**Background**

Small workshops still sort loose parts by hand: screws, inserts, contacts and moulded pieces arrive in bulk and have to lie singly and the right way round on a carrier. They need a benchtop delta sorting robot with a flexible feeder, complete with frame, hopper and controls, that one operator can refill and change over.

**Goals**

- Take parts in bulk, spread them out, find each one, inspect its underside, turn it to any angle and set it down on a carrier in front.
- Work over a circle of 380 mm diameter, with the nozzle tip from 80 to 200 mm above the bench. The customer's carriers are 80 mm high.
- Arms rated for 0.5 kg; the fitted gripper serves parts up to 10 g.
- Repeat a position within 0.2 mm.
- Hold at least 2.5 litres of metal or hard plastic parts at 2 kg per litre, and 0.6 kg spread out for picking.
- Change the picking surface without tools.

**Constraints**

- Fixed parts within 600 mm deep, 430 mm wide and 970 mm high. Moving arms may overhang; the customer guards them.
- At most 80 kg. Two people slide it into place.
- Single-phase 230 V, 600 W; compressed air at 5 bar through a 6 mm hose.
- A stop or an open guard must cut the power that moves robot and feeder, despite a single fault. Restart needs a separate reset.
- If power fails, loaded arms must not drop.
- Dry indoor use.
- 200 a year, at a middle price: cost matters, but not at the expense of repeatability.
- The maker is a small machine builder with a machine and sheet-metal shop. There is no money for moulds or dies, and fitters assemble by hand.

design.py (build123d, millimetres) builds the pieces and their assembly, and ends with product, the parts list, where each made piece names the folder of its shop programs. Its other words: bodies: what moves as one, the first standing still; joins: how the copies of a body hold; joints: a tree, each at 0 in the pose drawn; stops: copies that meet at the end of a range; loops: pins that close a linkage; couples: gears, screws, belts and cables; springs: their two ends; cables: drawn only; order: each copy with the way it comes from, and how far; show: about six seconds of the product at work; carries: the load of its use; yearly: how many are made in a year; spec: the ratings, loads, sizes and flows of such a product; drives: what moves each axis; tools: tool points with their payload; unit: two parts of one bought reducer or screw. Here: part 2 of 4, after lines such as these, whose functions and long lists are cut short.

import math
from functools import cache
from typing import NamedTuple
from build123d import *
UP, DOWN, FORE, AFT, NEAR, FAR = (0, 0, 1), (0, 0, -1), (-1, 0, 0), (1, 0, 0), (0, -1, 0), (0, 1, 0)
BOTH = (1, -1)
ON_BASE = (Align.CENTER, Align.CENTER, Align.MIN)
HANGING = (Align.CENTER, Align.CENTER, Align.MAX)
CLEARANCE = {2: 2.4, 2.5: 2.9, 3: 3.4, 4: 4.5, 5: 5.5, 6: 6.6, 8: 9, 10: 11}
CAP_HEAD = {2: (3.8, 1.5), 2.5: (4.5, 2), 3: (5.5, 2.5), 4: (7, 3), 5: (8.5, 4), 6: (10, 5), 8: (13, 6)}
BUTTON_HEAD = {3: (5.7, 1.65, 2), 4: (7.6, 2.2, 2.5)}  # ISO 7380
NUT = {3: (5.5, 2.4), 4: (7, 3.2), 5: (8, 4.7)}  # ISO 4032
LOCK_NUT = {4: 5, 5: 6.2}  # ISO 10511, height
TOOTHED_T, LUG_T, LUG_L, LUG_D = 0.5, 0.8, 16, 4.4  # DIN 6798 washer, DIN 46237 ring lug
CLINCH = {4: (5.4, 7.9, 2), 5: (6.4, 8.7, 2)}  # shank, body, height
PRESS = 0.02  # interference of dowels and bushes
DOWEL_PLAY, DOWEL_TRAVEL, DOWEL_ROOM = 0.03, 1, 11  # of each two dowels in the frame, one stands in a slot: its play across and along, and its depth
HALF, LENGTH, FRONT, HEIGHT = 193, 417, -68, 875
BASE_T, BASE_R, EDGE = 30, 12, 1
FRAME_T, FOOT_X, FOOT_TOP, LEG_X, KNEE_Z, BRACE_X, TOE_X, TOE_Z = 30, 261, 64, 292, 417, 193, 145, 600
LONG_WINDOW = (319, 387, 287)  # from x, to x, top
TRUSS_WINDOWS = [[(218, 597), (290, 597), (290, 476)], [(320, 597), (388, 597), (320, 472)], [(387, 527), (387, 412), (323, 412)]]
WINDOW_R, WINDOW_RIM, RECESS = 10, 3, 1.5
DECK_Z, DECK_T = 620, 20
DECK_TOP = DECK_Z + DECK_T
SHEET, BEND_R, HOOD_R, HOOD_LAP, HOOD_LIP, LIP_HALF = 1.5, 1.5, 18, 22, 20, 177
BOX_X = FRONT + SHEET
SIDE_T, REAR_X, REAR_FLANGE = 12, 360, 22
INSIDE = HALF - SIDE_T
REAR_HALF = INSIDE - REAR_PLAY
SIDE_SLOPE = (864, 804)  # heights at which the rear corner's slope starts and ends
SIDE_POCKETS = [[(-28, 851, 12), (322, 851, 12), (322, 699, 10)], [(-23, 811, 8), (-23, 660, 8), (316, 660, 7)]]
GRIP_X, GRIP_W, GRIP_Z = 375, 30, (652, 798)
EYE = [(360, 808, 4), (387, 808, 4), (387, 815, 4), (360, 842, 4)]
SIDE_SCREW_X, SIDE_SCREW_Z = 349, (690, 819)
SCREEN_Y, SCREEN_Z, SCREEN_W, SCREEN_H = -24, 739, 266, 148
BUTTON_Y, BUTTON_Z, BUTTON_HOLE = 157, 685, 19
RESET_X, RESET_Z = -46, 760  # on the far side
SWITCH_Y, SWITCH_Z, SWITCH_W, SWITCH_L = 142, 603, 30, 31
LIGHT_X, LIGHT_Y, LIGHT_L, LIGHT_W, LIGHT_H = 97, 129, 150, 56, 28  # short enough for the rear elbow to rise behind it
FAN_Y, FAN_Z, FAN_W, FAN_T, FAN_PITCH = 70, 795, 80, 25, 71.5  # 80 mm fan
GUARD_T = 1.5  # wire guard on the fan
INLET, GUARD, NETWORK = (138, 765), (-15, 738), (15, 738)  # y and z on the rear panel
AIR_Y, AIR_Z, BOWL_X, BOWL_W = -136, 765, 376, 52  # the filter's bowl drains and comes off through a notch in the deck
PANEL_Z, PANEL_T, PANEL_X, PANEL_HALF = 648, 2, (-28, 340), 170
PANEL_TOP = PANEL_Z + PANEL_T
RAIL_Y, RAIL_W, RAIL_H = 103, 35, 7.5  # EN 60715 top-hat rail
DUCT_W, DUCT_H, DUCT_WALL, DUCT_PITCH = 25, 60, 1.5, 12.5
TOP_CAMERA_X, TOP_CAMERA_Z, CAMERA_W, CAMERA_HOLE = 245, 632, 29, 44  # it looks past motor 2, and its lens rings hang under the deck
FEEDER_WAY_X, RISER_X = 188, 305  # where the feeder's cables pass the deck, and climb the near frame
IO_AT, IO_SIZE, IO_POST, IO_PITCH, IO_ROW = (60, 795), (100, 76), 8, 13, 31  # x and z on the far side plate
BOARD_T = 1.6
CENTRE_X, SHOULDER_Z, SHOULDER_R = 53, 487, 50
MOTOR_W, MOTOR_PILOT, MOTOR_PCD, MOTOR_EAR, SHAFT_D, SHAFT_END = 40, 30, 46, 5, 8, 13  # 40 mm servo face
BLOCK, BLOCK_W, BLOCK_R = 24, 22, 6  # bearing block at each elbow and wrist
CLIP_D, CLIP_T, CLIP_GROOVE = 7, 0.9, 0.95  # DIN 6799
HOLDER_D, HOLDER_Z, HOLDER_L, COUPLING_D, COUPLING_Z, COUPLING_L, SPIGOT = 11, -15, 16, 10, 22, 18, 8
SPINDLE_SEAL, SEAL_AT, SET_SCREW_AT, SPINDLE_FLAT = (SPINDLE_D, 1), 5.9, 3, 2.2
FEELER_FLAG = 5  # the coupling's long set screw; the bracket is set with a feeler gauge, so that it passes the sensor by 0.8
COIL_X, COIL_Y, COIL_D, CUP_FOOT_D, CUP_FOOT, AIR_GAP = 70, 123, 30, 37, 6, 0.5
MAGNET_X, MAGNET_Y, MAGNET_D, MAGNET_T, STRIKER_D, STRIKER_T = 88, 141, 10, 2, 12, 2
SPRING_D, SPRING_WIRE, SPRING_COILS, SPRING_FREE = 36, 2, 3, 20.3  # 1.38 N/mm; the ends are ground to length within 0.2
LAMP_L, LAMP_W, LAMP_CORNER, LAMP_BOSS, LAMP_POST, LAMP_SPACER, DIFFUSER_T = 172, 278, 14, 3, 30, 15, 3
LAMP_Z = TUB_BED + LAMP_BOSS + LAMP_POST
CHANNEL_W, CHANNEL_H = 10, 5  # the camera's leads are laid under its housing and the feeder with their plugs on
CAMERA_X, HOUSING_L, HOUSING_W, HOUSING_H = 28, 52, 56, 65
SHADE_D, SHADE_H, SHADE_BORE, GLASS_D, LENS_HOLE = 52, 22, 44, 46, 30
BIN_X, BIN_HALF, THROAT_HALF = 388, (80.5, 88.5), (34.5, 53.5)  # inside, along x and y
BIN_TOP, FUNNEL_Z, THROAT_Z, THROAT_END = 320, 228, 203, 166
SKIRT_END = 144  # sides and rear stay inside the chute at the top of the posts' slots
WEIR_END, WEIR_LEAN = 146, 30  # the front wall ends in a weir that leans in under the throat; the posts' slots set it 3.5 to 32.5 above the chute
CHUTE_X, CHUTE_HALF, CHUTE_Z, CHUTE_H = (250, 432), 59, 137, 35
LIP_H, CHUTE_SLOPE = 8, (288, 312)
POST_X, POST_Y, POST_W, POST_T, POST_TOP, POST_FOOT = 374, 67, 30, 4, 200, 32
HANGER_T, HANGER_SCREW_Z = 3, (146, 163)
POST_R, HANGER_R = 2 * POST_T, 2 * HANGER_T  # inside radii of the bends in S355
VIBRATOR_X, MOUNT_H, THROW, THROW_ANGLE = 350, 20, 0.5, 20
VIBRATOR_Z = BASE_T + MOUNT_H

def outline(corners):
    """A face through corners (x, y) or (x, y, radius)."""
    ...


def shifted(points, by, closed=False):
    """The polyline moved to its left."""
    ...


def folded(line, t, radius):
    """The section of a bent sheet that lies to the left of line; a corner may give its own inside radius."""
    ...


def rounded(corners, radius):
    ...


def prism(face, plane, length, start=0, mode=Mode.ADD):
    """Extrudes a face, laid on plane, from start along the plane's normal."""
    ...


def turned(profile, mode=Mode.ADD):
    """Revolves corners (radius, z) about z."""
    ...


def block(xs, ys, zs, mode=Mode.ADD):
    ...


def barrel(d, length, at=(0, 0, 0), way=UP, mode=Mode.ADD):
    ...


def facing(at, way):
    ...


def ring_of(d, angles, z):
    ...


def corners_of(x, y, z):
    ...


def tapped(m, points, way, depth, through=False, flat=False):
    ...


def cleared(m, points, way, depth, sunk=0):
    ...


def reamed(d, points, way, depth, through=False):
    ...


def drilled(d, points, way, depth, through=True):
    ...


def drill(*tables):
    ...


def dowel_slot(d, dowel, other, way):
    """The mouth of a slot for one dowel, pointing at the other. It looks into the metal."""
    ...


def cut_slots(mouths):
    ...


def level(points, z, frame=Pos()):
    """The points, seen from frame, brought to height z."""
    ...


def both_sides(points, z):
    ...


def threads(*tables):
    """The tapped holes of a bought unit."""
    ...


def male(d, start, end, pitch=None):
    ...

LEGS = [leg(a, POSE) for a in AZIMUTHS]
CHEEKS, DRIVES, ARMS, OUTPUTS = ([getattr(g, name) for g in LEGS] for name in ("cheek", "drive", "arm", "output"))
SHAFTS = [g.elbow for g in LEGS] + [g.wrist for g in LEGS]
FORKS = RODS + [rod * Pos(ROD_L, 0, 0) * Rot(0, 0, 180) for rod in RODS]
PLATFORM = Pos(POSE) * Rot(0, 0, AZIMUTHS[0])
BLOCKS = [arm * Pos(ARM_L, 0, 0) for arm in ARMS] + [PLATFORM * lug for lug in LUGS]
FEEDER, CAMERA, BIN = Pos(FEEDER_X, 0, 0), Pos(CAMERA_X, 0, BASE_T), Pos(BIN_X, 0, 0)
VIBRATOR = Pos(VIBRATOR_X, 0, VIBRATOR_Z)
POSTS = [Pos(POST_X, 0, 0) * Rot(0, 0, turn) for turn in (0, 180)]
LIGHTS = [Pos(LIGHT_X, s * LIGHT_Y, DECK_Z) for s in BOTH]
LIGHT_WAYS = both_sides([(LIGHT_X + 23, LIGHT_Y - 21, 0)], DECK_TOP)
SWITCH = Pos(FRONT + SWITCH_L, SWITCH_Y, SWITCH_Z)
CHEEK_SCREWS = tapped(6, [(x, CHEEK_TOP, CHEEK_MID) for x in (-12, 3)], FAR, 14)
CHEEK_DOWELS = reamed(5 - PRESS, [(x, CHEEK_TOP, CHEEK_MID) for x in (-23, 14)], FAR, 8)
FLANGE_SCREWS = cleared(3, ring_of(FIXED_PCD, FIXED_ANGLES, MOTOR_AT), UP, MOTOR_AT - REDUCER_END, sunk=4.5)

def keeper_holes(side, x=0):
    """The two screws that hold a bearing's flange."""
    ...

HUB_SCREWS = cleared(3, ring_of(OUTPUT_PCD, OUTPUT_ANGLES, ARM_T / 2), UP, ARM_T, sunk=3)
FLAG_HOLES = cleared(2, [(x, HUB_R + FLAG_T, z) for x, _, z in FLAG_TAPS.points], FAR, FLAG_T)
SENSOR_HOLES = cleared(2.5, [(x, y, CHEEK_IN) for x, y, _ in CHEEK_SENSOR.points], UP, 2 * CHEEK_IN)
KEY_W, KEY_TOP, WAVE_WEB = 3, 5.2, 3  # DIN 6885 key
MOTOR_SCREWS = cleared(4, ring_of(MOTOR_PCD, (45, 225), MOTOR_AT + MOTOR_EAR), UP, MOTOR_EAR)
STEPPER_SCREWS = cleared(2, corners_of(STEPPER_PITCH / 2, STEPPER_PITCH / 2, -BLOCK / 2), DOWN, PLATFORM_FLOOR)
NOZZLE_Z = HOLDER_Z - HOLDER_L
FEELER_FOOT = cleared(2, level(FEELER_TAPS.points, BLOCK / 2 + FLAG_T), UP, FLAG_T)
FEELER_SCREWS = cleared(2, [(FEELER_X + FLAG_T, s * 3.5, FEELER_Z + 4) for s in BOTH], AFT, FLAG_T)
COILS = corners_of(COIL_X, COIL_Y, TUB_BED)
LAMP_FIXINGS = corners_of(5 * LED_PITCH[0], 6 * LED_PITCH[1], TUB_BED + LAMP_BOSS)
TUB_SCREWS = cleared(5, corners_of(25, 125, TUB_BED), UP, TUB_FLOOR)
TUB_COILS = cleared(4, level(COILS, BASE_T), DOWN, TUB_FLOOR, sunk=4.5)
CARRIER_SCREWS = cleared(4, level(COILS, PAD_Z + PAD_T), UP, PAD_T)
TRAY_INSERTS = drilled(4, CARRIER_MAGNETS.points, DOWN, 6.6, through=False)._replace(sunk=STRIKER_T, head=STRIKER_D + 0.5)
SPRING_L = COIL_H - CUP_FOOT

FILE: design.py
@cache
def make_tray_spring():
    with BuildPart() as spring:
        Cylinder(SPRING_D / 2, SPRING_L, align=ON_BASE)
        Cylinder(SPRING_D / 2 - SPRING_WIRE, SPRING_L, align=ON_BASE, mode=Mode.SUBTRACT)
    return spring.part


def plate(length, width, t, fixings, d, corner=0):
    with BuildPart() as part:
        Box(length, width, t, align=ON_BASE)
        if corner:
            chamfer(part.edges().filter_by(Axis.Z), corner)
        drill(drilled(d, level(fixings, t), UP, t))
    return part.part


@cache
def make_backlight_board():
    return plate(LAMP_L, LAMP_W, BOARD_T, LAMP_FIXINGS, 3.2, LAMP_CORNER)


@cache
def make_diffuser():
    return plate(LAMP_L, LAMP_W, DIFFUSER_T, LAMP_FIXINGS, 4, LAMP_CORNER)


# ---------------------------------------------------------------- upward camera

CAMERA_ROOM = (38, 46, 32)
HOUSING_BOLTS = cleared(3, [(21.5, s * 23.5, HOUSING_H) for s in BOTH], UP, HOUSING_H, sunk=31)
HOUSING_SCREWS = cleared(3, [(s * 12.5, -HOUSING_W / 2, 17.5) for s in BOTH], NEAR, (HOUSING_W - CAMERA_ROOM[1]) / 2, sunk=3)
SHADE_SCREWS = cleared(3, [(s * 13, -s * 13, CAMERA_ROOM[2]) for s in BOTH], DOWN, HOUSING_H - CAMERA_ROOM[2])
FOCUS_SLOT, SLOT_DEPTH = (-5, 50, 20, 5), 19  # x, z, length, width; a pin reaches the focus ring through it


@cache
def make_camera_housing():
    with BuildPart() as housing:
        with BuildSketch():
            RectangleRounded(HOUSING_L, HOUSING_W, 2)
        extrude(amount=HOUSING_H)
        with BuildSketch():
            RectangleRounded(*CAMERA_ROOM[:2], 4.2)
        extrude(amount=CAMERA_ROOM[2], mode=Mode.SUBTRACT)
        barrel(LENS_HOLE, HOUSING_H, mode=Mode.SUBTRACT)
        with BuildSketch(Plane.XZ.offset(HOUSING_W / 2)):
            with Locations(FOCUS_SLOT[:2]):
                SlotOverall(*FOCUS_SLOT[2:])
        extrude(amount=-SLOT_DEPTH, mode=Mode.SUBTRACT)
        block((0, HOUSING_L / 2), (-CHANNEL_W / 2, CHANNEL_W / 2), (0, 2 * CHANNEL_H), Mode.SUBTRACT)
        drill(HOUSING_BOLTS, HOUSING_SCREWS, SHADE_SCREWS)
    return housing.part


SHADE_FLOOR, GLASS_T = 8, 2
SHADE_TAPS = tapped(3, level(SHADE_SCREWS.points, 0), DOWN, SHADE_FLOOR, through=True)
SHADE_RIM = [(SHADE_D / 2, 0), (SHADE_D / 2, SHADE_H - 0.8), (SHADE_D / 2 - 0.8, SHADE_H)]
SHADE_INSIDE = [(GLASS_D / 2 + 0.1, SHADE_H), (GLASS_D / 2 + 0.1, SHADE_H - 4), (SHADE_BORE / 2, SHADE_H - 4), (SHADE_BORE / 2, SHADE_FLOOR), (LENS_HOLE / 2, SHADE_FLOOR), (LENS_HOLE / 2, 0)]


@cache
def make_lens_hood():
    with BuildPart() as hood:
        turned(SHADE_RIM + SHADE_INSIDE)
        drill(SHADE_TAPS)
    return hood.part


@cache
def make_cover_glass():
    with BuildPart() as glass:
        Cylinder(GLASS_D / 2, GLASS_T, align=ON_BASE)
    return glass.part


@cache
def make_ring_light():
    with BuildPart() as light:
        turned([(LENS_HOLE / 2, 0), (SHADE_BORE / 2 - 0.1, 0), (SHADE_BORE / 2 - 0.1, 9), (LENS_HOLE / 2, 4)])
    return light.part


UP_CAMERA_TAPS = tapped(3, [(x, -CAMERA_ROOM[1] / 2, z) for x, _, z in HOUSING_SCREWS.points], NEAR, 5)


@cache
def make_upward_camera():
    with BuildPart() as camera:
        prism(rounded([(-18.5, -23), (15.5, -23), (15.5, 20), (-18.5, 20)], 4.5), Plane.XY, 23, 4)
        turned([(0, 27), (10, 27), (10, 42), (11, 42), (11, 56), (10, 56), (10, 66), (8, 66), (8, 64), (0, 64)])
        drill(UP_CAMERA_TAPS)
    return camera.part


# ---------------------------------------------------------------- hopper

SEAM = 0.2
FUNNEL = [Vector(BIN_HALF[k] - THROAT_HALF[k], FUNNEL_Z - THROAT_Z) for k in (0, 1)]


def bin_wall(k, end, *weir):
    """A wall of the bin, facing +x: k is 0 for front and rear, 1 for the sides. The walls meet corner to corner."""
    wide, narrow = BIN_HALF[1 - k] - SEAM, THROAT_HALF[1 - k] - SEAM
    with BuildPart() as wall:
        prism(folded([(BIN_HALF[k], BIN_TOP), (BIN_HALF[k], FUNNEL_Z), (THROAT_HALF[k], THROAT_Z), (THROAT_HALF[k], end), *weir], SHEET, BEND_R), Plane.XZ, 2 * wide, -wide)
        slope = Plane(origin=(THROAT_HALF[k], 0, THROAT_Z), x_dir=(FUNNEL[k].X, 0, FUNNEL[k].Y), z_dir=(-FUNNEL[k].Y, 0, FUNNEL[k].X))
        for s in BOTH:
            prism(outline([(2, s * narrow), (FUNNEL[k].length - 0.5, s * wide), (2, s * wide)]), slope, 8, -4, Mode.SUBTRACT)
            prism(outline([(2, s * narrow), (2, s * wide), (-60, s * wide), (-60, s * narrow)]), slope, 70, -60, Mode.SUBTRACT)
    return wall.part


def make_bin_front():
    lean = math.radians(WEIR_LEAN)
    tip = WEIR_END + SHEET * math.sin(lean)
    return bin_wall(0, THROAT_END, (THROAT_HALF[0] - (THROAT_END - tip) * math.tan(lean), tip))


def make_bin_end():
    return bin_wall(0, SKIRT_END)


@cache
def make_bin_side():
    return bin_wall(1, SKIRT_END)


HANGER_NUTS = drilled(CLINCH[5][0], [(0, POST_Y - HANGER_T, z) for z in HANGER_SCREW_Z], NEAR, HANGER_T)


@cache
def make_bin_hanger():
    with BuildPart() as hanger:
        way = FUNNEL[1].normalized()
        under = Vector(BIN_HALF[1], FUNNEL_Z) + Vector(way.Y, -way.X) * SHEET  # on the funnel's underside
        knee = under + way * ((POST_Y - HANGER_T - under.X) / way.X)
        prism(folded([tuple(knee + way * 18)[:2], tuple(knee)[:2], (knee.X, HANGER_SCREW_Z[0] - 12)], HANGER_T, HANGER_R), Plane.YZ, POST_W, -POST_W / 2)
        drill(HANGER_NUTS)
    return hanger.part


POST_SCREWS = cleared(5, [(s * 7.5, POST_Y + POST_FOOT - 9, BASE_T + POST_T) for s in BOTH], UP, POST_T)


@cache
def make_bin_post():
    with BuildPart() as post:
        prism(folded([(POST_Y, POST_TOP), (POST_Y, BASE_T), (POST_Y + POST_FOOT, BASE_T)], POST_T, POST_R), Plane.YZ, POST_W, -POST_W / 2)
        with BuildSketch(Plane.XZ.offset(-POST_Y)):
            with Locations((0, HANGER_SCREW_Z[1] + 2)):
                SlotCenterToCenter(46, CLEARANCE[5], rotation=90)
        extrude(amount=-POST_T, mode=Mode.SUBTRACT)
        drill(POST_SCREWS)
    return post.part


CHUTE_STUDS = drilled(4, [(VIBRATOR_X + s * 65, 0, CHUTE_Z + SHEET) for s in BOTH], UP, SHEET)


@cache
def make_chute():
    with BuildPart() as chute:
        lip, back, top, low = *CHUTE_X, CHUTE_Z + CHUTE_H, CHUTE_Z + LIP_H
        prism(folded([(-CHUTE_HALF, top), (-CHUTE_HALF, CHUTE_Z), (CHUTE_HALF, CHUTE_Z), (CHUTE_HALF, top)], SHEET, BEND_R), Plane.YZ, back - lip, lip)
        prism(outline([(lip, low), (CHUTE_SLOPE[0], low, 3), (CHUTE_SLOPE[1], top), (lip, top)]), Plane.XZ, 2 * CHUTE_HALF, -CHUTE_HALF, Mode.SUBTRACT)
        drill(CHUTE_STUDS)
    return chute.part


def make_chute_back():  # welded in all round
    with BuildPart() as back:
        half, floor, top = CHUTE_HALF - SHEET - SEAM, CHUTE_Z + SHEET, CHUTE_Z + CHUTE_H
        prism(outline([(-half, top), (-half, floor, BEND_R), (half, floor, BEND_R), (half, top)]), Plane.YZ, SHEET, CHUTE_X[1] - SHEET)
    return back.part


VIBRATOR_FEET = cleared(5, corners_of(45, 38, 6), UP, 6)
BAR_Z, BAR_T = CHUTE_Z - VIBRATOR_Z - 10, 10
ARMATURE = Pos(-10, 0, 56) * Rot(0, THROW_ANGLE, 0)
VIBRATOR_PLUG = (48, 0, 22)  # M8 socket


@cache
def make_vibrator():
    with BuildPart() as body:
        block((-55, 55), (-46, 46), (0, 6))
        top = BAR_Z - 1
        prism(outline([(-48, 6), (40, 6), (50, top), (-38, top)]), Plane.XZ, 52, -26)
        for s in BOTH:
            block((-37, 15), (s * 26, s * 30), (26, top - 2))  # side plates
            with BuildSketch(Plane.XZ.offset(s * 30)):
                with Locations((-6, 54)):
                    SlotOverall(14, 7, rotation=90)
            extrude(amount=-s * 6, mode=Mode.SUBTRACT)
            for x, z in ((27, 61), (27, 45), (30, 20)):  # screws of the leaf-spring clamps
                barrel(8.5, 4, (x, s * 26, z), (0, s, 0))
        with Locations(ARMATURE):
            Box(24 + 2 * THROW, 24.1, 10.1, mode=Mode.SUBTRACT)
        block((-17, -3), (-6.05, 6.05), (56, top), Mode.SUBTRACT)
        barrel(9, 10, VIBRATOR_PLUG, FORE)
        drill(VIBRATOR_FEET)
    return body.part


BAR_HOLES = cleared(4, level(CHUTE_STUDS.points, BAR_Z, VIBRATOR.inverse()), DOWN, BAR_T)


@cache
def make_vibrator_bar():
    with BuildPart() as bar:
        block((-72, 72), (-22, 22), (BAR_Z, BAR_Z + BAR_T))
        block((-15, -5), (-6, 6), (56, BAR_Z))
        with Locations(ARMATURE):
            Box(24, 24, 10)
        drill(BAR_HOLES)
    return bar.part


@cache
def make_rubber_mount():
    with BuildPart() as mount:
        barrel(5, MOUNT_H + 21, (0, 0, -8))
        barrel(20, MOUNT_H)
    return mount.part


# ---------------------------------------------------------------- control box: bought units

class Unit(NamedTuple):
    """A cased unit on the panel or a rail, with its named plugs on top, one for each lead."""
    size: tuple
    plugs: str
    at: list
    rows: int = 1

    @property
    def feet(self):
        return cleared(4, [(s * (self.size[0] / 2 + 5), 0, 2) for s in BOTH], UP, 2)

    @property
    def pitch(self):
        return (max(self.size[:2]) - 4) / math.ceil(len(self.plugs.split()) / self.rows)

    def plug(self, name, copy=0):
        """The middle of that plug's top."""
        k, row = divmod(self.plugs.split().index(name), self.rows)
        along, across = (k + 0.5) * self.pitch + 2 - max(self.size[:2]) / 2, (row - (self.rows - 1) / 2) * 14
        x, y = (along, across) if self.size[0] > self.size[1] else (across, along)
        return (self.at[copy] * Pos(x, y, self.size[2] + 8)).position


class Track(NamedTuple):
    """A cut length of rail or duct, along its x, with a screw near each end."""
    length: float
    at: Location
    floor: float

    @property
    def screws(self):
        return cleared(4, [(s * (self.length / 2 - 15), 0, self.floor) for s in BOTH], UP, self.floor)


def on_panel(x, y):
    return Pos(x, y, PANEL_TOP)


def on_rail(x):
    return Pos(x, RAIL_Y, PANEL_TOP + RAIL_H)


# 24 V and signals lie in front and share one duct; 230 V and earth lie at the rear and have their own
RAIL, CONTROL_RAIL = Track(180, on_panel(248, RAIL_Y), 1), Track(130, on_panel(43, RAIL_Y), 1)
SIGNAL_DUCT, MAINS_DUCT = Track(336, on_panel(142.5, 0) * Rot(0, 0, 90), DUCT_WALL), Track(206, on_panel(325.5, -47) * Rot(0, 0, 90), DUCT_WALL)
TRACKS = [RAIL, CONTROL_RAIL, SIGNAL_DUCT, MAINS_DUCT]
SERVO_DRIVE = Unit((130, 40, 140), "bus_in bus_out STO logic_in logic_out encoder motor mains earth", [on_panel(235, y) for y in (-142, -94, -46)])
CONTROLLER = Unit((130, 46, 125), "video touch stepper feeder IO network top_camera low_camera bus supply", [on_panel(51, -145)], 2)
STEPPER_DRIVER = Unit((86, 22, 56), "motor bus supply", [on_panel(55, -70)])
POWER_SUPPLY = Unit((104, 40, 62), "out mains earth", [on_panel(235, 40)])
FEEDER_AMPLIFIER = Unit((100, 36, 110), "coils vibrator bus supply", [on_panel(45, -100)])
EJECTOR = Unit((56, 16, 50), "switch nozzle air valves", [on_panel(60, 160)])
CONTACTOR = Unit((45, 70, 72), "coil 24V_in 24V_out mains_out mains_in", [on_rail(181), on_rail(227)])
MAINS_BLOCK, BREAKER = Unit((16, 62, 45), "drive1 drive2 drive3 in", [on_rail(258.5)]), Unit((36, 82, 62), "supply drives in", [on_rail(285.5)])
EARTH_BLOCK = Unit((31, 62, 45), "drive1 drive2 drive3 right supply panel rear deck hood left inlet", [on_rail(320)], 2)
SAFETY_RELAY = Unit((45, 90, 100), "STO1 STO2 STO3 guard K1 K2 stopped supply stop reset", [on_rail(1)], 2)
TERMINALS = Unit((50, 62, 60), "in controller screen fan IO drives relay logic", [on_rail(50)], 2)
DRIVE_FUSES = Unit((16, 62, 60), "stepper feeder in", [on_rail(84.5)])
PANEL_UNITS = {"Servo drive": SERVO_DRIVE, "Controller": CONTROLLER, "Stepper driver": STEPPER_DRIVER, "Power supply": POWER_SUPPLY, "Feeder amplifier": FEEDER_AMPLIFIER, "Ejector": EJECTOR}
MAINS_UNITS = ["Contactor-1", "Contactor-2", "Mains block-1", "Breaker-1", "Earth block-1"]
CONTROL_UNITS = ["Drive fuses-1", "Terminal block-1", "Safety relay-1"]


def cased(unit, fins=0, rail=False):
    length, width, high = unit.size
    with BuildPart() as case:
        Box(length, width, high, align=ON_BASE)
        chamfer(case.edges().group_by(Axis.Z)[-1], 1.5)
        with Locations(*[(unit.at[0].inverse() * Pos(unit.plug(name))).position for name in unit.plugs.split()]):
            Box(*[min(10, math.floor(unit.pitch) - 3)] * 2, 8, align=HANGING)
        if fins:
            with Locations((0, width / 2, 10)):
                with GridLocations(length / (fins + 1), 0, fins, 1):
                    Box(length / (fins + 1) - 3, 16, high, align=ON_BASE, mode=Mode.SUBTRACT)
        if rail:
            for s in BOTH:  # clips round the rail's lips
                prism(outline([(s * y, z) for y, z in ((RAIL_W / 2, 0), (21, 0), (21, -3), (16, -3), (16, -1), (RAIL_W / 2, -1))]), Plane.YZ, length, -length / 2)
        else:
            Box(length + 20, min(width, 24), 2, align=ON_BASE)
            drill(unit.feet)
    return case.part


@cache
def make_servo_drive():
    return cased(SERVO_DRIVE, fins=10)


def make_controller():
    return cased(CONTROLLER, fins=11)


def make_stepper_driver():
    return cased(STEPPER_DRIVER)


def make_power_supply():
    return cased(POWER_SUPPLY)


def make_feeder_amplifier():
    return cased(FEEDER_AMPLIFIER, fins=8)


def make_ejector():
    return cased(EJECTOR)


def make_breaker():
    return cased(BREAKER, rail=True)


@cache
def make_contactor():
    return cased(CONTACTOR, rail=True)


def make_safety_relay():
    return cased(SAFETY_RELAY, rail=True)


def make_terminal_block():
    return cased(TERMINALS, rail=True)


def make_drive_fuses():
    return cased(DRIVE_FUSES, rail=True)


def make_mains_block():
    return cased(MAINS_BLOCK, rail=True)


def make_earth_block():
    return cased(EARTH_BLOCK, rail=True)


def top_hat(track):
    with BuildPart() as rail:
        half = [(RAIL_W / 2, RAIL_H - 1), (13.5, RAIL_H - 1), (13.5, 0)]
        prism(outline((line := [(-y, z) for y, z in half] + half[::-1]) + shifted(line, 1)[::-1]), Plane.YZ, track.length, -track.length / 2)
        drill(track.screws)
    return rail.part


def make_rail():
    return top_hat(RAIL)


def make_control_rail():
    return top_hat(CONTROL_RAIL)


def slotted_duct(track):
    with BuildPart() as duct:
        Box(track.length, DUCT_W, DUCT_H, align=ON_BASE)
        with Locations((0, 0, DUCT_WALL)):
            Box(track.length, DUCT_W - 2 * DUCT_WALL, DUCT_H, align=ON_BASE, mode=Mode.SUBTRACT)
        with Locations((0, 0, 15)):
            with GridLocations(DUCT_PITCH, 0, int(track.length / DUCT_PITCH) - 1, 1):
                Box(6, DUCT_W, DUCT_H, align=ON_BASE, mode=Mode.SUBTRACT)
        drill(track.screws)
    return duct.part


def make_signal_duct():
    return slotted_duct(SIGNAL_DUCT)


def make_mains_duct():
    return slotted_duct(MAINS_DUCT)


IO_BOARD = Location(Plane(origin=(IO_AT[0], INSIDE - IO_POST, IO_AT[1]), x_dir=AFT, z_dir=NEAR))
IO_FIXINGS = corners_of(IO_SIZE[0] / 2 - 5, IO_SIZE[1] / 2 - 5, 0)


def make_io_board():
    return plate(*IO_SIZE, BOARD_T, IO_FIXINGS, 3.2)


TOP_CAMERA = Pos(TOP_CAMERA_X, 0, 0) * Rot(0, 0, -90)
TOP_CAMERA_TAPS = tapped(3, [(0, CAMERA_W / 2, TOP_CAMERA_Z + z) for z in (18, 38)], FAR, 5)
BRACKET_T = 2
BRACKET_SCREWS = cleared(3, [(x, y + BRACKET_T, z) for x, y, z in TOP_CAMERA_TAPS.points], FAR, BRACKET_T)
BRACKET_FOOT = cleared(4, [(s * 9, 32, DECK_TOP + BRACKET_T) for s in BOTH], UP, BRACKET_T)


def make_downward_camera():
    with BuildPart() as camera:
        with Locations((0, 0, TOP_CAMERA_Z)):
            Box(CAMERA_W, CAMERA_W, 42, align=ON_BASE)
            Box(16, 14, 52, align=ON_BASE)
        turned([(r, TOP_CAMERA_Z - z) for r, z in ((0, 0), (12.7, 0), (12.7, 8), (14, 8), (14, 40), (12, 40), (12, 37), (0, 37))])  # C-mount lens
        for ring in (22, 33):  # thumb screws of iris and focus
            barrel(3.5, 5, (0, 13, TOP_CAMERA_Z - ring), FAR)
        drill(TOP_CAMERA_TAPS)
    return camera.part


def make_camera_bracket():
    with BuildPart() as bracket:
        prism(folded([(CAMERA_W / 2, TOP_CAMERA_Z + 44), (CAMERA_W / 2, DECK_TOP), (41, DECK_TOP)], BRACKET_T, BRACKET_T), Plane.YZ, 34, -17)
        drill(BRACKET_SCREWS, BRACKET_FOOT)
    return bracket.part


PANEL_SCREWS = cleared(4, both_sides([(-21, 163, 0), (120, 45, 0), (325, 160, 0)], PANEL_TOP), UP, PANEL_T)
PANEL_WAYS = drilled(12, level(LIGHT_WAYS, PANEL_TOP), UP, PANEL_T)
PANEL_EARTH = drilled(4, [(250, 157, PANEL_Z)], DOWN, PANEL_T)
UNIT_SEATS = [at for unit in PANEL_UNITS.values() for at in unit.feet.seats(*unit.at)] + [at for track in TRACKS for at in track.screws.seats(track.at)]
PANEL_NUTS = drilled(CLINCH[4][0], level([tuple(at.position) for at in UNIT_SEATS], PANEL_Z), DOWN, PANEL_T)


def make_electronics_panel():
    with BuildPart() as panel:
        with BuildSketch(Plane.XY.offset(PANEL_Z)):
            with Locations((sum(PANEL_X) / 2, 0)):
                RectangleRounded(PANEL_X[1] - PANEL_X[0], 2 * PANEL_HALF, 5)
            with Locations((CENTRE_X, 0)):  # the motors' cables come up here
                Circle(58, mode=Mode.SUBTRACT)
            with Locations((TOP_CAMERA_X + 12, 0)):
                RectangleRounded(66, 40, 5, mode=Mode.SUBTRACT)
            with Locations((FEEDER_WAY_X, 0)):
                Circle(19, mode=Mode.SUBTRACT)
        extrude(amount=PANEL_T)
        drill(PANEL_SCREWS, PANEL_NUTS, PANEL_EARTH, PANEL_WAYS)
    return panel.part


# ---------------------------------------------------------------- control box: front

SCREEN = Pos(BOX_X, SCREEN_Y, SCREEN_Z)
SCREEN_EARS = cleared(3, [(2, i * 147, j * 60) for i in BOTH for j in BOTH], AFT, 2)
SCREEN_STUDS = drilled(3, [(FRONT, SCREEN_Y + y, SCREEN_Z + z) for _, y, z in SCREEN_EARS.points], FORE, SHEET)
HOOD_SCREWS = cleared(4, [(FRONT + 14, y, DECK_Z - SHEET) for y in (-160, -30, 100)], DOWN, SHEET)
LIP_NUTS = drilled(CLINCH[4][0], [(REAR_X - 2 * SHEET, y, HEIGHT - 12) for y in (-140, 0, 140)], FORE, SHEET)
HOOD_EARTH = drilled(4, [(REAR_X - SHEET, 168, HEIGHT - 12)], AFT, SHEET)


def make_hood():
    with BuildPart() as hood:
        lip = REAR_X - SHEET
        line = [(lip, HEIGHT - HOOD_LIP), (lip, HEIGHT), (FRONT, HEIGHT, HOOD_R - SHEET), (FRONT, DECK_Z - SHEET), (FRONT + HOOD_LAP, DECK_Z - SHEET)]
        prism(folded(line, SHEET, BEND_R), Plane.XZ, 2 * HALF, -HALF)
        for s in BOTH:
            block((lip - SHEET - BEND_R, lip), (s * LIP_HALF, s * HALF), (HEIGHT - HOOD_LIP, HEIGHT), Mode.SUBTRACT)
        with BuildSketch(Plane.YZ.offset(FRONT)):
            with Locations((SCREEN_Y, SCREEN_Z)):
                RectangleRounded(SCREEN_W, SCREEN_H, 2)
            with Locations((BUTTON_Y, BUTTON_Z)):
                Circle(BUTTON_HOLE / 2 + 0.1)
        extrude(amount=SHEET, mode=Mode.SUBTRACT)
        drill(SCREEN_STUDS, HOOD_SCREWS, LIP_NUTS, HOOD_EARTH)
    return hood.part


def make_screen():
    with BuildPart() as screen:
        block((0, 2), (-153, 153), (-84, 84))
        block((2, 30), (-140, 140), (-80, 80))
        block((12, 26), (-20, 20), (80, 86))  # sockets
        drill(SCREEN_EARS)
    return screen.part


@cache
def make_stop_button():
    with BuildPart() as button:
        turned([(0, 2.6), (7, 2.6), (7, 1.5), (7.6, 1.5), (7.6, 2), (9.5, 2), (11, 0.8), (11, 0), (BUTTON_HOLE / 2, 0), (BUTTON_HOLE / 2, -16), (8, -16), (8, -30), (0, -30)])
    return button.part


def make_reset_button():
    with BuildPart() as button:
        turned([(0, 2), (9.5, 2), (11, 0.8), (11, 0), (BUTTON_HOLE / 2, 0), (BUTTON_HOLE / 2, -18), (8, -18), (8, -30), (0, -30)])
    return button.part


@cache
def make_panel_nut(d, across, t):
    with BuildPart() as nut:
        with BuildSketch():
            RegularPolygon(across / 2, 6, major_radius=False)
            Circle(d / 2, mode=Mode.SUBTRACT)
        extrude(amount=t)
    return nut.part


SWITCH_TAPS = tapped(3, [(0, s * 10, -8) for s in BOTH], AFT, 5)
SWITCH_SCREWS = cleared(3, [(BRACKET_T, y, z) for _, y, z in SWITCH_TAPS.points], AFT, BRACKET_T)
SWITCH_HANGS = cleared(3, [(13, s * 10.5, DECK_Z - SWITCH_Z - BRACKET_T) for s in BOTH], DOWN, BRACKET_T)

SWITCH_PORT, SWITCH_PLUG, SWITCH_NOTCH = (0, 0, 4), (0, 11, 5), 7  # air port and keyed socket in its back; the bracket is notched to its edge for the socket


def make_vacuum_switch():
    with BuildPart() as switch:
        with BuildSketch(Plane.YZ):
            RectangleRounded(SWITCH_W, SWITCH_W, 1.5)
        extrude(amount=-SWITCH_L)
        block((-SWITCH_L, 0.6 - SWITCH_L), (-11, 11), (-5, 10), Mode.SUBTRACT)  # display
        for y in (-8, 0, 8):  # keys
            block((-SWITCH_L - 0.8, -SWITCH_L), (y - 3, y + 3), (-12, -8))
        for s in BOTH:
            block((4 - SWITCH_L, 4.5 - SWITCH_L), (-SWITCH_W / 2, SWITCH_W / 2), (s * (SWITCH_W / 2 - 0.4), s * SWITCH_W / 2), Mode.SUBTRACT)  # seam of the bezel
            block((4 - SWITCH_L, 4.5 - SWITCH_L), (s * (SWITCH_W / 2 - 0.4), s * SWITCH_W / 2), (-SWITCH_W / 2, SWITCH_W / 2), Mode.SUBTRACT)
            for x in (-17, -12):  # vents
                barrel(2, 1.5, (x, s * SWITCH_W / 2, -10), (0, -s, 0), Mode.SUBTRACT)
        barrel(8, 22, SWITCH_PORT, AFT)  # push-in port
        barrel(9.5, 10, Vector(SWITCH_PORT) + Vector(22, 0, 0), AFT)
        barrel(5, 5, SWITCH_PLUG, AFT)
        drill(SWITCH_TAPS)
    return switch.part


def make_switch_bracket():
    with BuildPart() as bracket:
        top = DECK_Z - SWITCH_Z
        prism(folded([(19, top), (0, top), (0, -SWITCH_W / 2 + 1)], BRACKET_T, BRACKET_T), Plane.XZ, SWITCH_W, -SWITCH_W / 2)
        with BuildSketch(Plane.YZ):
            with Locations(SWITCH_PORT[1:]):
                Circle(10.5 / 2)
            with Locations((SWITCH_W / 2, SWITCH_PLUG[2])):
                SlotCenterToCenter(SWITCH_W - 2 * SWITCH_PLUG[1], SWITCH_NOTCH)
        extrude(amount=BRACKET_T, mode=Mode.SUBTRACT)
        drill(SWITCH_SCREWS, SWITCH_HANGS)
    return bracket.part


LIGHT_SCREWS = cleared(4, [(s * (LIGHT_L / 2 - 7), 0, -LIGHT_H) for s in BOTH], DOWN, LIGHT_H, sunk=5)


@cache
def make_bar_light():
    with BuildPart() as light:
        Box(LIGHT_L, LIGHT_W, LIGHT_H, align=HANGING)
        chamfer(light.edges().filter_by(Axis.X).group_by(Axis.Z)[0], 6)
        block((14 - LIGHT_L / 2, LIGHT_L / 2 - 14), (8 - LIGHT_W / 2, LIGHT_W / 2 - 8), (-LIGHT_H, 1 - LIGHT_H), Mode.SUBTRACT)
        for y in (-20, -7, 7, 20):  # end cap screws
            barrel(4, 1, (-LIGHT_L / 2, y, 7 - LIGHT_H), AFT, Mode.SUBTRACT)
        drill(LIGHT_SCREWS)
    return light.part

# ---------------------------------------------------------------- control box: rear

def rear(place, way=AFT):
    """On the rear panel's outer face, or its inner face if the way is forward: x across, y up, z out."""
    return Location(Plane(origin=(REAR_X - SHEET * (way == FORE), *place), x_dir=(0, way[0], 0), z_dir=way))


def rear_holes(m, centre, offsets):
    return cleared(m, [(REAR_X, centre[0] + y, centre[1] + z) for y, z in offsets], AFT, SHEET)


FAN_EYES = cleared(4, corners_of(FAN_PITCH / 2, FAN_PITCH / 2, FAN_T), UP, FAN_T)
FAN_SCREWS = rear_holes(4, (FAN_Y, FAN_Z), [p[:2] for p in FAN_EYES.points])
INLET_EARS = cleared(3, [(s * 20, 0, 3) for s in BOTH], UP, 3)
INLET_HOLES = rear_holes(3, INLET, [p[:2] for p in INLET_EARS.points])
AIR_TAPS = tapped(4, [(s * 15, 0, 0) for s in BOTH], DOWN, 8)
AIR_SCREWS = rear_holes(4, (AIR_Y, AIR_Z), [p[:2] for p in AIR_TAPS.points])
LIP_SCREWS = rear_holes(4, (0, 0), [p[1:] for p in LIP_NUTS.points])
FLANGE_NUTS = [drilled(CLINCH[4][0], [(SIDE_SCREW_X, s * (REAR_HALF - SHEET), z) for z in SIDE_SCREW_Z], (0, -s, 0), SHEET) for s in BOTH]
EARTH_STUD = drilled(4, [(REAR_X, 85, 680)], AFT, SHEET)
REAR_PORTS = [drilled(d, [(REAR_X, *at)], AFT, SHEET) for d, at in ((16.2, GUARD), (20.2, NETWORK), (12, (AIR_Y, AIR_Z + 18)))]


def make_rear_panel():
    with BuildPart() as panel:
        line = [(REAR_X - REAR_FLANGE, -REAR_HALF), (REAR_X, -REAR_HALF), (REAR_X, REAR_HALF), (REAR_X - REAR_FLANGE, REAR_HALF)]
        prism(folded(line, SHEET, BEND_R), Plane.XY, HEIGHT - SHEET - DECK_TOP - 1, DECK_TOP + 0.5)
        with BuildSketch(Plane.YZ.offset(REAR_X)):
            with Locations(INLET):
                RectangleRounded(28.5, 48, 2)  # IEC 60320 C14 inlet module
            for k in range(-4, 5):  # fan grille
                with Locations((FAN_Y, FAN_Z + 8 * k)):
                    SlotOverall(round(2 * math.sqrt(38 ** 2 - (8 * k) ** 2)), 4.5)
            with Locations((-50, FAN_Z + 12)):  # air outlet
                with GridLocations(55, 9, 2, 10):
                    SlotOverall(46, 4.5)
        extrude(amount=-SHEET, mode=Mode.SUBTRACT)
        drill(FAN_SCREWS, INLET_HOLES, AIR_SCREWS, LIP_SCREWS, EARTH_STUD, *FLANGE_NUTS, *REAR_PORTS)
    return panel.part


def make_fan():
    with BuildPart() as fan:
        with BuildSketch():
            RectangleRounded(FAN_W, FAN_W, 4)
            Circle(38, mode=Mode.SUBTRACT)
            Circle(15)
            with PolarLocations(26, 7):
                Rectangle(26, 2.5, rotation=15)
        extrude(amount=FAN_T)
        drill(FAN_EYES)
    return fan.part


def make_fan_guard():
    with BuildPart() as guard:
        with BuildSketch():
            for r in range(38, 5, -6):
                Circle(r + GUARD_T / 2)
                Circle(r - GUARD_T / 2, mode=Mode.SUBTRACT)
            for turn in (45, 135):
                Rectangle(FAN_PITCH * math.sqrt(2), 3, rotation=turn)
            with GridLocations(FAN_PITCH, FAN_PITCH, 2, 2):
                Circle(4)
                Circle(FAN_EYES.d / 2, mode=Mode.SUBTRACT)
        extrude(amount=GUARD_T)
    return guard.part


def make_mains_inlet():
    with BuildPart() as inlet:
        block((-25, 25), (-28, 28), (0, 3))
        block((-13.5, 13.5), (-23, 23), (-22, 0))
        block((-12, 12), (-21, -4), (-13, 3), Mode.SUBTRACT)
        block((-9, 9), (8, 20), (3, 7))  # rocker
        drill(INLET_EARS)
    return inlet.part


@cache
def make_panel_socket(d, bore):
    with BuildPart() as socket:
        turned([(0, -18), (d / 2, -18), (d / 2, 0), (d / 2 + 3, 0), (d / 2 + 3, 3), (d / 2 - 1, 3), (d / 2 - 1, 14), (bore / 2, 14), (bore / 2, 2), (0, 2)])
    return socket.part


def gland(m, bore):
    with BuildPart() as part:
        r = m / 2
        with BuildSketch():
            RegularPolygon(r + 2.5, 6, major_radius=False)
        extrude(amount=4)
        turned([(0, -9), (r, -9), (r, 6), (r + 2, 6), (r + 2, 18), (r - 1, 22), (0, 22)])
        barrel(bore, 31, (0, 0, -9), mode=Mode.SUBTRACT)
    return part.part


def make_cable_gland():
    return gland(20, 14)


def make_split_gland():  # its halves close round leads that have their plugs on
    return gland(25, 17)


AIR_OUT = 43  # the bowl's axis, behind the panel and the near grip


def make_air_unit():
    with BuildPart() as unit:
        block((-25, 25), (-15, 30), (0, AIR_OUT + 25))
        barrel(48, 52, (0, -15, AIR_OUT), NEAR)  # bowl guard
        barrel(44, 45, (0, -67, AIR_OUT), NEAR)
        barrel(38, 30, (0, 30, AIR_OUT), FAR)  # knob
        barrel(11, 14, (0, 18, 0), DOWN)  # 6 mm push-in outlet
        barrel(12, 16, (25, 8, AIR_OUT), AFT)  # 6 mm push-in inlet
        drill(AIR_TAPS)
    return unit.part


# ---------------------------------------------------------------- frame and deck

def handed(table, side):
    """A table of the far frame or side plate, for that side."""
    return table._replace(points=[(x, side * y, z) for x, y, z in table.points], way=(table.way[0], side * table.way[1], table.way[2]))


FRAME_Y, FRAME_IN = HALF - FRAME_T / 2, HALF - FRAME_T + 10
FOOT_SCREWS = cleared(8, [(x, FRAME_Y, FOOT_TOP) for x in (276, 371)], UP, FOOT_TOP - BASE_T)
FOOT_DOWELS = reamed(6 - PRESS, [(x, FRAME_Y, BASE_T) for x in (305, 402)], DOWN, 10)
HEAD_TAPS = tapped(8, [(x, FRAME_IN, DECK_Z) for x in (200, 305, 402)], UP, 16)
HEAD_DOWELS = reamed(6 - PRESS, [(x, FRAME_IN, DECK_Z) for x in (235, 370)], UP, 10)
FRAME_HOLES = [FOOT_SCREWS, FOOT_DOWELS, HEAD_TAPS, HEAD_DOWELS]


def side_frame(side):
    with BuildPart() as frame:
        face = Plane.XZ.offset(-HALF)  # the outer face, looking in
        prism(outline([(FOOT_X, BASE_T), (LENGTH, BASE_T), (LENGTH, DECK_Z), (TOE_X, DECK_Z), (TOE_X, TOE_Z), (BRACE_X, TOE_Z, WINDOW_R), (LEG_X, KNEE_Z, WINDOW_R),
                       (LEG_X, FOOT_TOP, 6.5), (FOOT_X, FOOT_TOP)]), face, FRAME_T)
        x0, x1, top = LONG_WINDOW
        prism(rounded([(x0, FOOT_TOP), (x1, FOOT_TOP), (x1, top), (x0, top)], 6.5), face, FRAME_T, mode=Mode.SUBTRACT)
        for window in TRUSS_WINDOWS:
            prism(rounded(window, WINDOW_R), face, FRAME_T, mode=Mode.SUBTRACT)
            left = (Vector(window[1]) - Vector(window[0])).cross(Vector(window[2]) - Vector(window[1])).Z > 0
            prism(rounded(shifted(window, -WINDOW_RIM if left else WINDOW_RIM, closed=True), 3.2), face, RECESS, mode=Mode.SUBTRACT)
        drill(*FRAME_HOLES)
        if side < 0:
            mirror(about=Plane.XZ, mode=Mode.REPLACE)
    return frame.part


def make_left_frame():
    return side_frame(1)


def make_right_frame():
    return side_frame(-1)


SIDE_TAPS = tapped(5, [(x, HALF - SIDE_T / 2, DECK_TOP) for x in (-40, 100, 255, 404)], DOWN, 12)
SIDE_SCREWS = cleared(4, [(SIDE_SCREW_X, HALF, z) for z in SIDE_SCREW_Z], FAR, SIDE_T, sunk=4)
SIDE_EARTH = tapped(4, [(326, INSIDE, 700)], NEAR, 8.5, flat=True)
IO_TAPS = tapped(3, [tuple((IO_BOARD * Pos(p)).position) for p in level(IO_FIXINGS, -IO_POST)], NEAR, 7, flat=True)  # in the far side only
RESET_HOLE = drilled(BUTTON_HOLE + 0.5, [(RESET_X, HALF, RESET_Z)], FAR, SIDE_T)  # in the far side only


def side_plate(side):
    with BuildPart() as wall:
        face, top = Plane.XZ.offset(-HALF), HEIGHT - SHEET
        prism(outline([(BOX_X, DECK_TOP), (LENGTH, DECK_TOP), (LENGTH, SIDE_SLOPE[1], 25), (REAR_X - 2, SIDE_SLOPE[0], 10), (REAR_X - 2, top), (BOX_X, top, HOOD_R)]), face, SIDE_T)
        for pocket in SIDE_POCKETS:
            prism(outline(pocket), face, RECESS, mode=Mode.SUBTRACT)
        prism(outline(EYE), face, SIDE_T, mode=Mode.SUBTRACT)
        with BuildSketch(face):
            with Locations((GRIP_X, sum(GRIP_Z) / 2)):
                SlotOverall(GRIP_Z[1] - GRIP_Z[0], GRIP_W, rotation=90)
        extrude(amount=SIDE_T, mode=Mode.SUBTRACT)
        chamfer([e for e in wall.edges(Select.LAST) if abs(e.tangent_at().Y) < 0.5], EDGE)
        drill(SIDE_TAPS, SIDE_SCREWS, SIDE_EARTH)
        if side > 0:
            drill(IO_TAPS, RESET_HOLE)
        else:
            mirror(about=Plane.XZ, mode=Mode.REPLACE)
    return wall.part


def make_left_side():
    return side_plate(1)


def make_right_side():
    return side_plate(-1)


CABLE_WAYS = [tuple((g.frame * Pos(2, 46, DECK_TOP)).position) for g in LEGS]
SWITCH_WAY = (15, SWITCH_Y + 32, DECK_TOP)
DECK_FRAMES = cleared(8, both_sides(HEAD_TAPS.points, DECK_TOP), UP, DECK_T, sunk=8.5)
DECK_CHEEKS = cleared(6, [p for at in CHEEKS for p in level(CHEEK_SCREWS.points, DECK_TOP, at)], UP, DECK_T, sunk=6.5)
DECK_SIDES = cleared(5, both_sides(SIDE_TAPS.points, DECK_Z), DOWN, DECK_T, sunk=5.5)
DECK_EARTH = tapped(4, [(349, 140, DECK_TOP)], UP, 10)
DECK_GLAND = tapped(20, [(CENTRE_X, 0, DECK_TOP)], UP, 12, flat=True)  # grips the forearm's loom
FEEDER_GLAND = tapped(25, [(FEEDER_WAY_X, 0, DECK_TOP)], UP, 12, flat=True)
DECK_WAYS = [drilled(22, CABLE_WAYS, UP, DECK_T), drilled(12, [SWITCH_WAY, *LIGHT_WAYS], UP, DECK_T)]
GLAND_WAYS = [drilled(14, DECK_GLAND.points, UP, DECK_T), drilled(22, FEEDER_GLAND.points, UP, DECK_T)]
HEAD_ROUND, HEAD_SLOTTED = (both_sides([p], DECK_Z) for p in HEAD_DOWELS.points)
CHEEK_SLOTTED, CHEEK_ROUND = zip(*(level(CHEEK_DOWELS.points, DECK_Z, at) for at in CHEEKS))
DECK_SLOTS = [dowel_slot(6, *pair, DOWN) for pair in zip(HEAD_SLOTTED, HEAD_ROUND)] + [dowel_slot(5, *pair, DOWN) for pair in zip(CHEEK_SLOTTED, CHEEK_ROUND)]
DECK_HOLES = [
    DECK_FRAMES, DECK_CHEEKS, DECK_SIDES, DECK_EARTH, DECK_GLAND, FEEDER_GLAND, *DECK_WAYS, *GLAND_WAYS,
    reamed(6, HEAD_ROUND, DOWN, DECK_T, through=True), reamed(5, CHEEK_ROUND, DOWN, DECK_T, through=True),
    tapped(4, level(PANEL_SCREWS.points, DECK_TOP) + level(BRACKET_FOOT.points, DECK_TOP, TOP_CAMERA), UP, 10),
    tapped(4, level(HOOD_SCREWS.points, DECK_Z) + [p for at in LIGHTS for p in level(LIGHT_SCREWS.points, DECK_Z, at)], DOWN, 10),
    tapped(3, level(SWITCH_HANGS.points, DECK_Z, SWITCH), DOWN, 8)]


def make_deck():
    with BuildPart() as deck:
        near, far = AIR_Y - BOWL_W / 2, AIR_Y + BOWL_W / 2
        prism(outline([(BOX_X, -HALF), (LENGTH, -HALF), (LENGTH, near), (BOWL_X, near, 12), (BOWL_X, far, 12), (LENGTH, far), (LENGTH, HALF), (BOX_X, HALF)]), Plane.XY, DECK_T, DECK_Z)
        chamfer(deck.edges().group_by(Axis.Z)[0], EDGE)
        drill(*DECK_HOLES)
        cut_slots(DECK_SLOTS)
        barrel(CAMERA_HOLE, DECK_T, (TOP_CAMERA_X, 0, DECK_Z), mode=Mode.SUBTRACT)
        for ways in DECK_WAYS + GLAND_WAYS:  # no sharp edge meets a cable
            with Locations(*ways.seats(), *(facing(p, DOWN) for p in level(ways.points, DECK_Z))):
                Cone(ways.d / 2, ways.d / 2 + EDGE, EDGE, align=HANGING, mode=Mode.SUBTRACT)
    return deck.part


BASE_CAMERA = tapped(3, level(HOUSING_BOLTS.points, BASE_T, CAMERA), UP, 8)
FOOT_ROUND, FOOT_SLOTTED = (both_sides([p], BASE_T) for p in FOOT_DOWELS.points)
BASE_SLOTS = [dowel_slot(6, *pair, UP) for pair in zip(FOOT_SLOTTED, FOOT_ROUND)]
BASE_HOLES = [
    cleared(10, both_sides([(54, 177, 0), (400, 125, 0)], BASE_T), UP, BASE_T, sunk=11),  # bench bolts
    drilled(9, both_sides([(44, 158, 0)], BASE_T), UP, BASE_T), BASE_CAMERA,
    tapped(8, both_sides(FOOT_SCREWS.points, BASE_T), UP, 19), reamed(6, FOOT_ROUND, UP, DOWEL_ROOM),
    tapped(5, level(TUB_SCREWS.points, BASE_T, FEEDER) + level(VIBRATOR_FEET.points, BASE_T, VIBRATOR) + [p for at in POSTS for p in level(POST_SCREWS.points, BASE_T, at)], UP, 12)]


def make_base():
    with BuildPart() as base:
        prism(outline([(0, -HALF, BASE_R), (LENGTH, -HALF), (LENGTH, HALF), (0, HALF, BASE_R)]), Plane.XY, BASE_T)
        chamfer(base.edges().group_by(Axis.Z)[-1], EDGE)
        drill(*BASE_HOLES)
        cut_slots(BASE_SLOTS)
    return base.part


# ---------------------------------------------------------------- standard parts

def hex_socket(key, top, depth):
    with Locations((0, 0, top)):
        add(Solid.extrude(Face(Wire.make_polygon(ring_of(key / math.cos(math.pi / 6), range(0, 360, 60), 0))), (0, 0, -depth)), mode=Mode.SUBTRACT)


def shank(m, length):
    return [(0, -length), (0.38 * m, -length), (m / 2, 0.12 * m - length), (m / 2, 0)]


@cache
def make_cap_screw(m, length):
    head, key = CAP_HEAD[m]
    with BuildPart() as screw:
        turned(shank(m, length) + [(head / 2, 0), (head / 2, 0.9 * m), (head / 2 - 0.1 * m, m), (0, m)])
        hex_socket(key, m, 0.55 * m)
    return screw.part


@cache
def make_button_screw(m, length):
    head, high, key = BUTTON_HEAD[m]
    with BuildPart() as screw:
        turned(shank(m, length) + [(head / 2, 0), (head / 2, 0.15 * high), (0.34 * head, high, 0.2 * head), (0, high)])
        hex_socket(key, high, 0.6 * high)
    return screw.part


@cache
def make_flat_screw(m, length):
    with BuildPart() as screw:
        turned(shank(m, length)[:-1] + [(m / 2, -0.62 * m), (1.12 * m, 0), (0, 0)])
        hex_socket(2 * m / 3, 0, 0.37 * m)
    return screw.part


@cache
def make_lock_nut(m):
    with BuildPart() as nut:
        add(make_panel_nut(m, *NUT[m]))
        turned([(m / 2, NUT[m][1]), (0.47 * NUT[m][0], NUT[m][1]), (0.4 * NUT[m][0], LOCK_NUT[m]), (m / 2, LOCK_NUT[m])])
    return nut.part


@cache
def make_earth_lug():
    with BuildPart() as lug:
        Cylinder(4, LUG_T, align=ON_BASE)
        block((0, LUG_L / 2 + 1), (-LUG_D / 2, LUG_D / 2), (0, LUG_T))
        barrel(LUG_D, LUG_L / 2, (LUG_L / 2, 0, LUG_D / 2 + 0.2), AFT)
        Cylinder(2.15, LUG_T, align=ON_BASE, mode=Mode.SUBTRACT)
    return lug.part


@cache
def make_cable_clamp():
    with BuildPart() as clamp:
        Box(26, 12, 10, align=ON_BASE)
        block((-11.5, 11.5), (-6, 6), (1.2, 8.5), Mode.SUBTRACT)
    return clamp.part


@cache
def make_set_screw(m, length):
    with BuildPart() as screw:
        turned(shank(m, length) + [(0, 0)])
        hex_socket(m / 2, 0, 0.4 * m)
    return screw.part


@cache
def make_dowel(d, length):
    with BuildPart() as dowel:
        Cylinder(d / 2, length, align=ON_BASE)
        chamfer(dowel.edges().filter_by(GeomType.CIRCLE), d / 10)
    return dowel.part


@cache
def make_disc(d, t, bore=0):
    with BuildPart() as disc:
        turned([(bore / 2, 0), (d / 2, 0), (d / 2, t), (bore / 2, t)])
    return disc.part


@cache
def make_clinch_nut(m):
    stem, body, high = CLINCH[m]
    with BuildPart() as nut:
        turned([(m / 2, -0.9), (stem / 2, -0.9), (stem / 2, 0), (body / 2, 0), (body / 2, high), (m / 2, high)])
    return nut.part


def pillar_threads(m, length):
    return threads(tapped(m, [(0, 0, length)], UP, length - 1 if length < 9 else 8)) + [male(m, (0, 0, 0), (0, 0, -6))]


@cache
def make_pillar(m, length):
    with BuildPart() as pillar:
        with BuildSketch():
            RegularPolygon(NUT[m][0] / 2, 6, major_radius=False)
        extrude(amount=length)
        barrel(m, 6, way=DOWN)
        barrel(m, min(length - 1, 8), (0, 0, length), DOWN, Mode.SUBTRACT)
    return pillar.part


@cache
def make_e_clip():
    with BuildPart() as clip:
        Cylinder(CLIP_D, CLIP_T, align=ON_BASE)
        Cylinder(CLIP_D / 2, CLIP_T, align=ON_BASE, mode=Mode.SUBTRACT)
        prism(outline([(0, -2.9), (CLIP_D, -3.5), (CLIP_D, 3.5), (0, 2.9)]), Plane.XY, CLIP_T, mode=Mode.SUBTRACT)
    return clip.part


@cache
def make_grommet():
    with BuildPart() as grommet:
        groove = PANEL_WAYS.d / 2
        turned([(4, 1.5), (7.5, 1.5, 1), (7.5, 0), (groove, 0), (groove, -PANEL_T), (groove + 0.7, -PANEL_T), (groove, -PANEL_T - 1.5), (4, -PANEL_T - 1.5)])
    return grommet.part


@cache
def make_o_ring(bore, cord):
    with BuildPart() as ring:
        Torus((bore + cord) / 2, cord / 2)
    return ring.part


# ---------------------------------------------------------------- where the copies stand

def flipped(places, by=0):
    """The places, moved by so much along their z and turned over."""
    return [at * Pos(0, 0, by) * Rot(180, 0, 0) for at in places]


def raised(places, by):
    return [at * Pos(0, 0, by) for at in places]


def far_and_near(table):
    return [at for side in BOTH for at in handed(table, side).seats()]


NOZZLE = PLATFORM * Pos(0, 0, NOZZLE_Z)
HOLDER, COUPLING = PLATFORM * Pos(0, 0, HOLDER_Z) * Rot(180, 0, 0), PLATFORM * Pos(0, 0, COUPLING_Z)
SWIVEL = COUPLING * Pos(0, 0, COUPLING_L) * Rot(0, 0, -20)
BEARINGS = [at * Rot(turn, 0, 0) * Pos(0, 0, BLOCK_W / 2) for at in BLOCKS for turn in (0, 180)]
PIVOTS = [at * Rot(turn, 0, 0) for at in FORKS for turn in (0, 180)]
COIL_PLACES = [FEEDER * Pos(p) for p in COILS]
LAMP = FEEDER * Pos(0, 0, LAMP_Z)
SHADE = CAMERA * Pos(0, 0, HOUSING_H)
LAMP_PILLARS = [FEEDER * Pos(p) for p in LAMP_FIXINGS]
SPRINGS = raised(COIL_PLACES, CUP_FOOT)
CLIP_ENDS = [at * Rot(180, 0, 0) * Pos(0, 0, BLOCK_W / 2) for at in SHAFTS]
STRIKERS = raised(TRAY_INSERTS.seats(FEEDER), STRIKER_T)
EARTH_STUDS = flipped(EARTH_STUD.seats() + HOOD_EARTH.seats() + PANEL_EARTH.seats())
EARTH_SEATS = [at * Pos(0, 0, t) for at, t in zip(EARTH_STUDS, (SHEET, SHEET, PANEL_T))] + DECK_EARTH.seats() + far_and_near(SIDE_EARTH)  # rear, hood, panel, deck, left, right
EARTH_LUGS = [Location(Plane(origin=at.position, x_dir=way, z_dir=Plane(at).z_dir)) for at, way in zip(raised(EARTH_SEATS, TOOTHED_T), (UP, DOWN, AFT, NEAR, UP, UP))]
HANGER_SEATS = [at * facing((0, POST_Y + POST_T, z), FAR) for at in POSTS for z in HANGER_SCREW_Z]
BUTTON, RESET = facing((FRONT, BUTTON_Y, BUTTON_Z), FORE), RESET_HOLE.seats()[0]
FAN = rear((FAN_Y, FAN_Z), FORE)
WALL_SEATS = far_and_near(SIDE_SCREWS)
INLET_SEATS = INLET_EARS.seats(rear(INLET))

# name: standard, thread, length, places
# All screws in the shoulders, forearms, platform, feeder and hopper go in with thread locker, which no join names
SCREWS = {
    "Foot screw": ("ISO4762", 8, 50, far_and_near(FOOT_SCREWS)),
    "Deck screw": ("ISO4762", 8, 25, DECK_FRAMES.seats()),
    "Side screw": ("ISO4762", 5, 25, DECK_SIDES.seats()),
    "Cheek screw": ("ISO4762", 6, 25, DECK_CHEEKS.seats()),
    "Light screw": ("ISO4762", 4, 30, LIGHT_SCREWS.seats(*LIGHTS)),
    "Reducer screw": ("ISO4762", 3, 25, FLANGE_SCREWS.seats(*DRIVES)),
    "Motor screw": ("ISO4762", 4, 10, MOTOR_SCREWS.seats(*DRIVES)),
    "Generator screw": ("ISO4762", 3, 10, flipped(DRIVES, SHAFT_END - WAVE_WEB)),
    "Hub screw": ("ISO4762", 3, 12, HUB_SCREWS.seats(*ARMS)),
    "Flag screw": ("ISO4762", 2, 5, FLAG_HOLES.seats(*ARMS)),
    "Sensor screw": ("ISO4762", 2.5, 20, SENSOR_HOLES.seats(*CHEEKS)),
    "Keeper screw": ("ISO7380", 3, 6, [seat for at in BLOCKS for side in BOTH for seat in keeper_holes(side).seats(at)]),
    "Stepper screw": ("ISO4762", 2, 6, STEPPER_SCREWS.seats(PLATFORM)),
    "Feeler screw": ("ISO4762", 2, 5, FEELER_SCREWS.seats(PLATFORM) + FEELER_FOOT.seats(PLATFORM)),
    "Holder set screw": ("ISO4026", 2.5, 3, [HOLDER * facing((SPINDLE_FLAT + 3, 0, SET_SCREW_AT), AFT)]),
    "Coupling set screw": ("ISO4026", 2.5, FEELER_FLAG, [COUPLING * facing((SPINDLE_FLAT + FEELER_FLAG, 0, SET_SCREW_AT), AFT)]),  # the nozzle's home flag too
    "Feeder screw": ("ISO4762", 5, 16, TUB_SCREWS.seats(FEEDER)),
    "Cup screw": ("ISO4762", 4, 8, TUB_COILS.seats(FEEDER)),
    "Coil screw": ("ISO7380", 4, 10, CARRIER_SCREWS.seats(FEEDER)),
    "Striker screw": ("ISO10642", 3, 6, STRIKERS),
    "Diffuser screw": ("ISO7380", 3, 25, raised(LAMP_PILLARS, LAMP_POST + BOARD_T + LAMP_SPACER + DIFFUSER_T)),
    "Housing screw": ("ISO4762", 3, 40, HOUSING_BOLTS.seats(CAMERA)),
    "Camera screw": ("ISO4762", 3, 6, HOUSING_SCREWS.seats(CAMERA) + BRACKET_SCREWS.seats(TOP_CAMERA)),
    "Lens hood screw": ("ISO4762", 3, 40, SHADE_SCREWS.seats(CAMERA)),
    "Post screw": ("ISO4762", 5, 12, POST_SCREWS.seats(*POSTS)),
    "Hanger screw": ("ISO4762", 5, 10, raised(HANGER_SEATS, 1)),
    "Panel screw": ("ISO4762", 4, 8, PANEL_SCREWS.seats() + BRACKET_FOOT.seats(TOP_CAMERA)),
    "Unit screw": ("ISO4762", 4, 8, UNIT_SEATS),
    "Earth screw": ("ISO4762", 4, 8, raised(EARTH_LUGS[3:], LUG_T)),
    "Board screw": ("ISO4762", 3, 6, [IO_BOARD * Pos(p) for p in level(IO_FIXINGS, BOARD_T)]),
    "Switch screw": ("ISO7380", 3, 6, SWITCH_SCREWS.seats(SWITCH) + SWITCH_HANGS.seats(SWITCH)),
    "Cover screw": ("ISO7380", 4, 8, HOOD_SCREWS.seats() + LIP_SCREWS.seats()),
    "Fan screw": ("ISO7380", 4, 35, FAN_SCREWS.seats()),
    "Air unit screw": ("ISO7380", 4, 8, flipped(AIR_SCREWS.seats(), -SHEET)),
    "Inlet screw": ("ISO7380", 3, 10, INLET_SEATS),
    "Wall screw": ("ISO4762", 4, 12, WALL_SEATS),
}
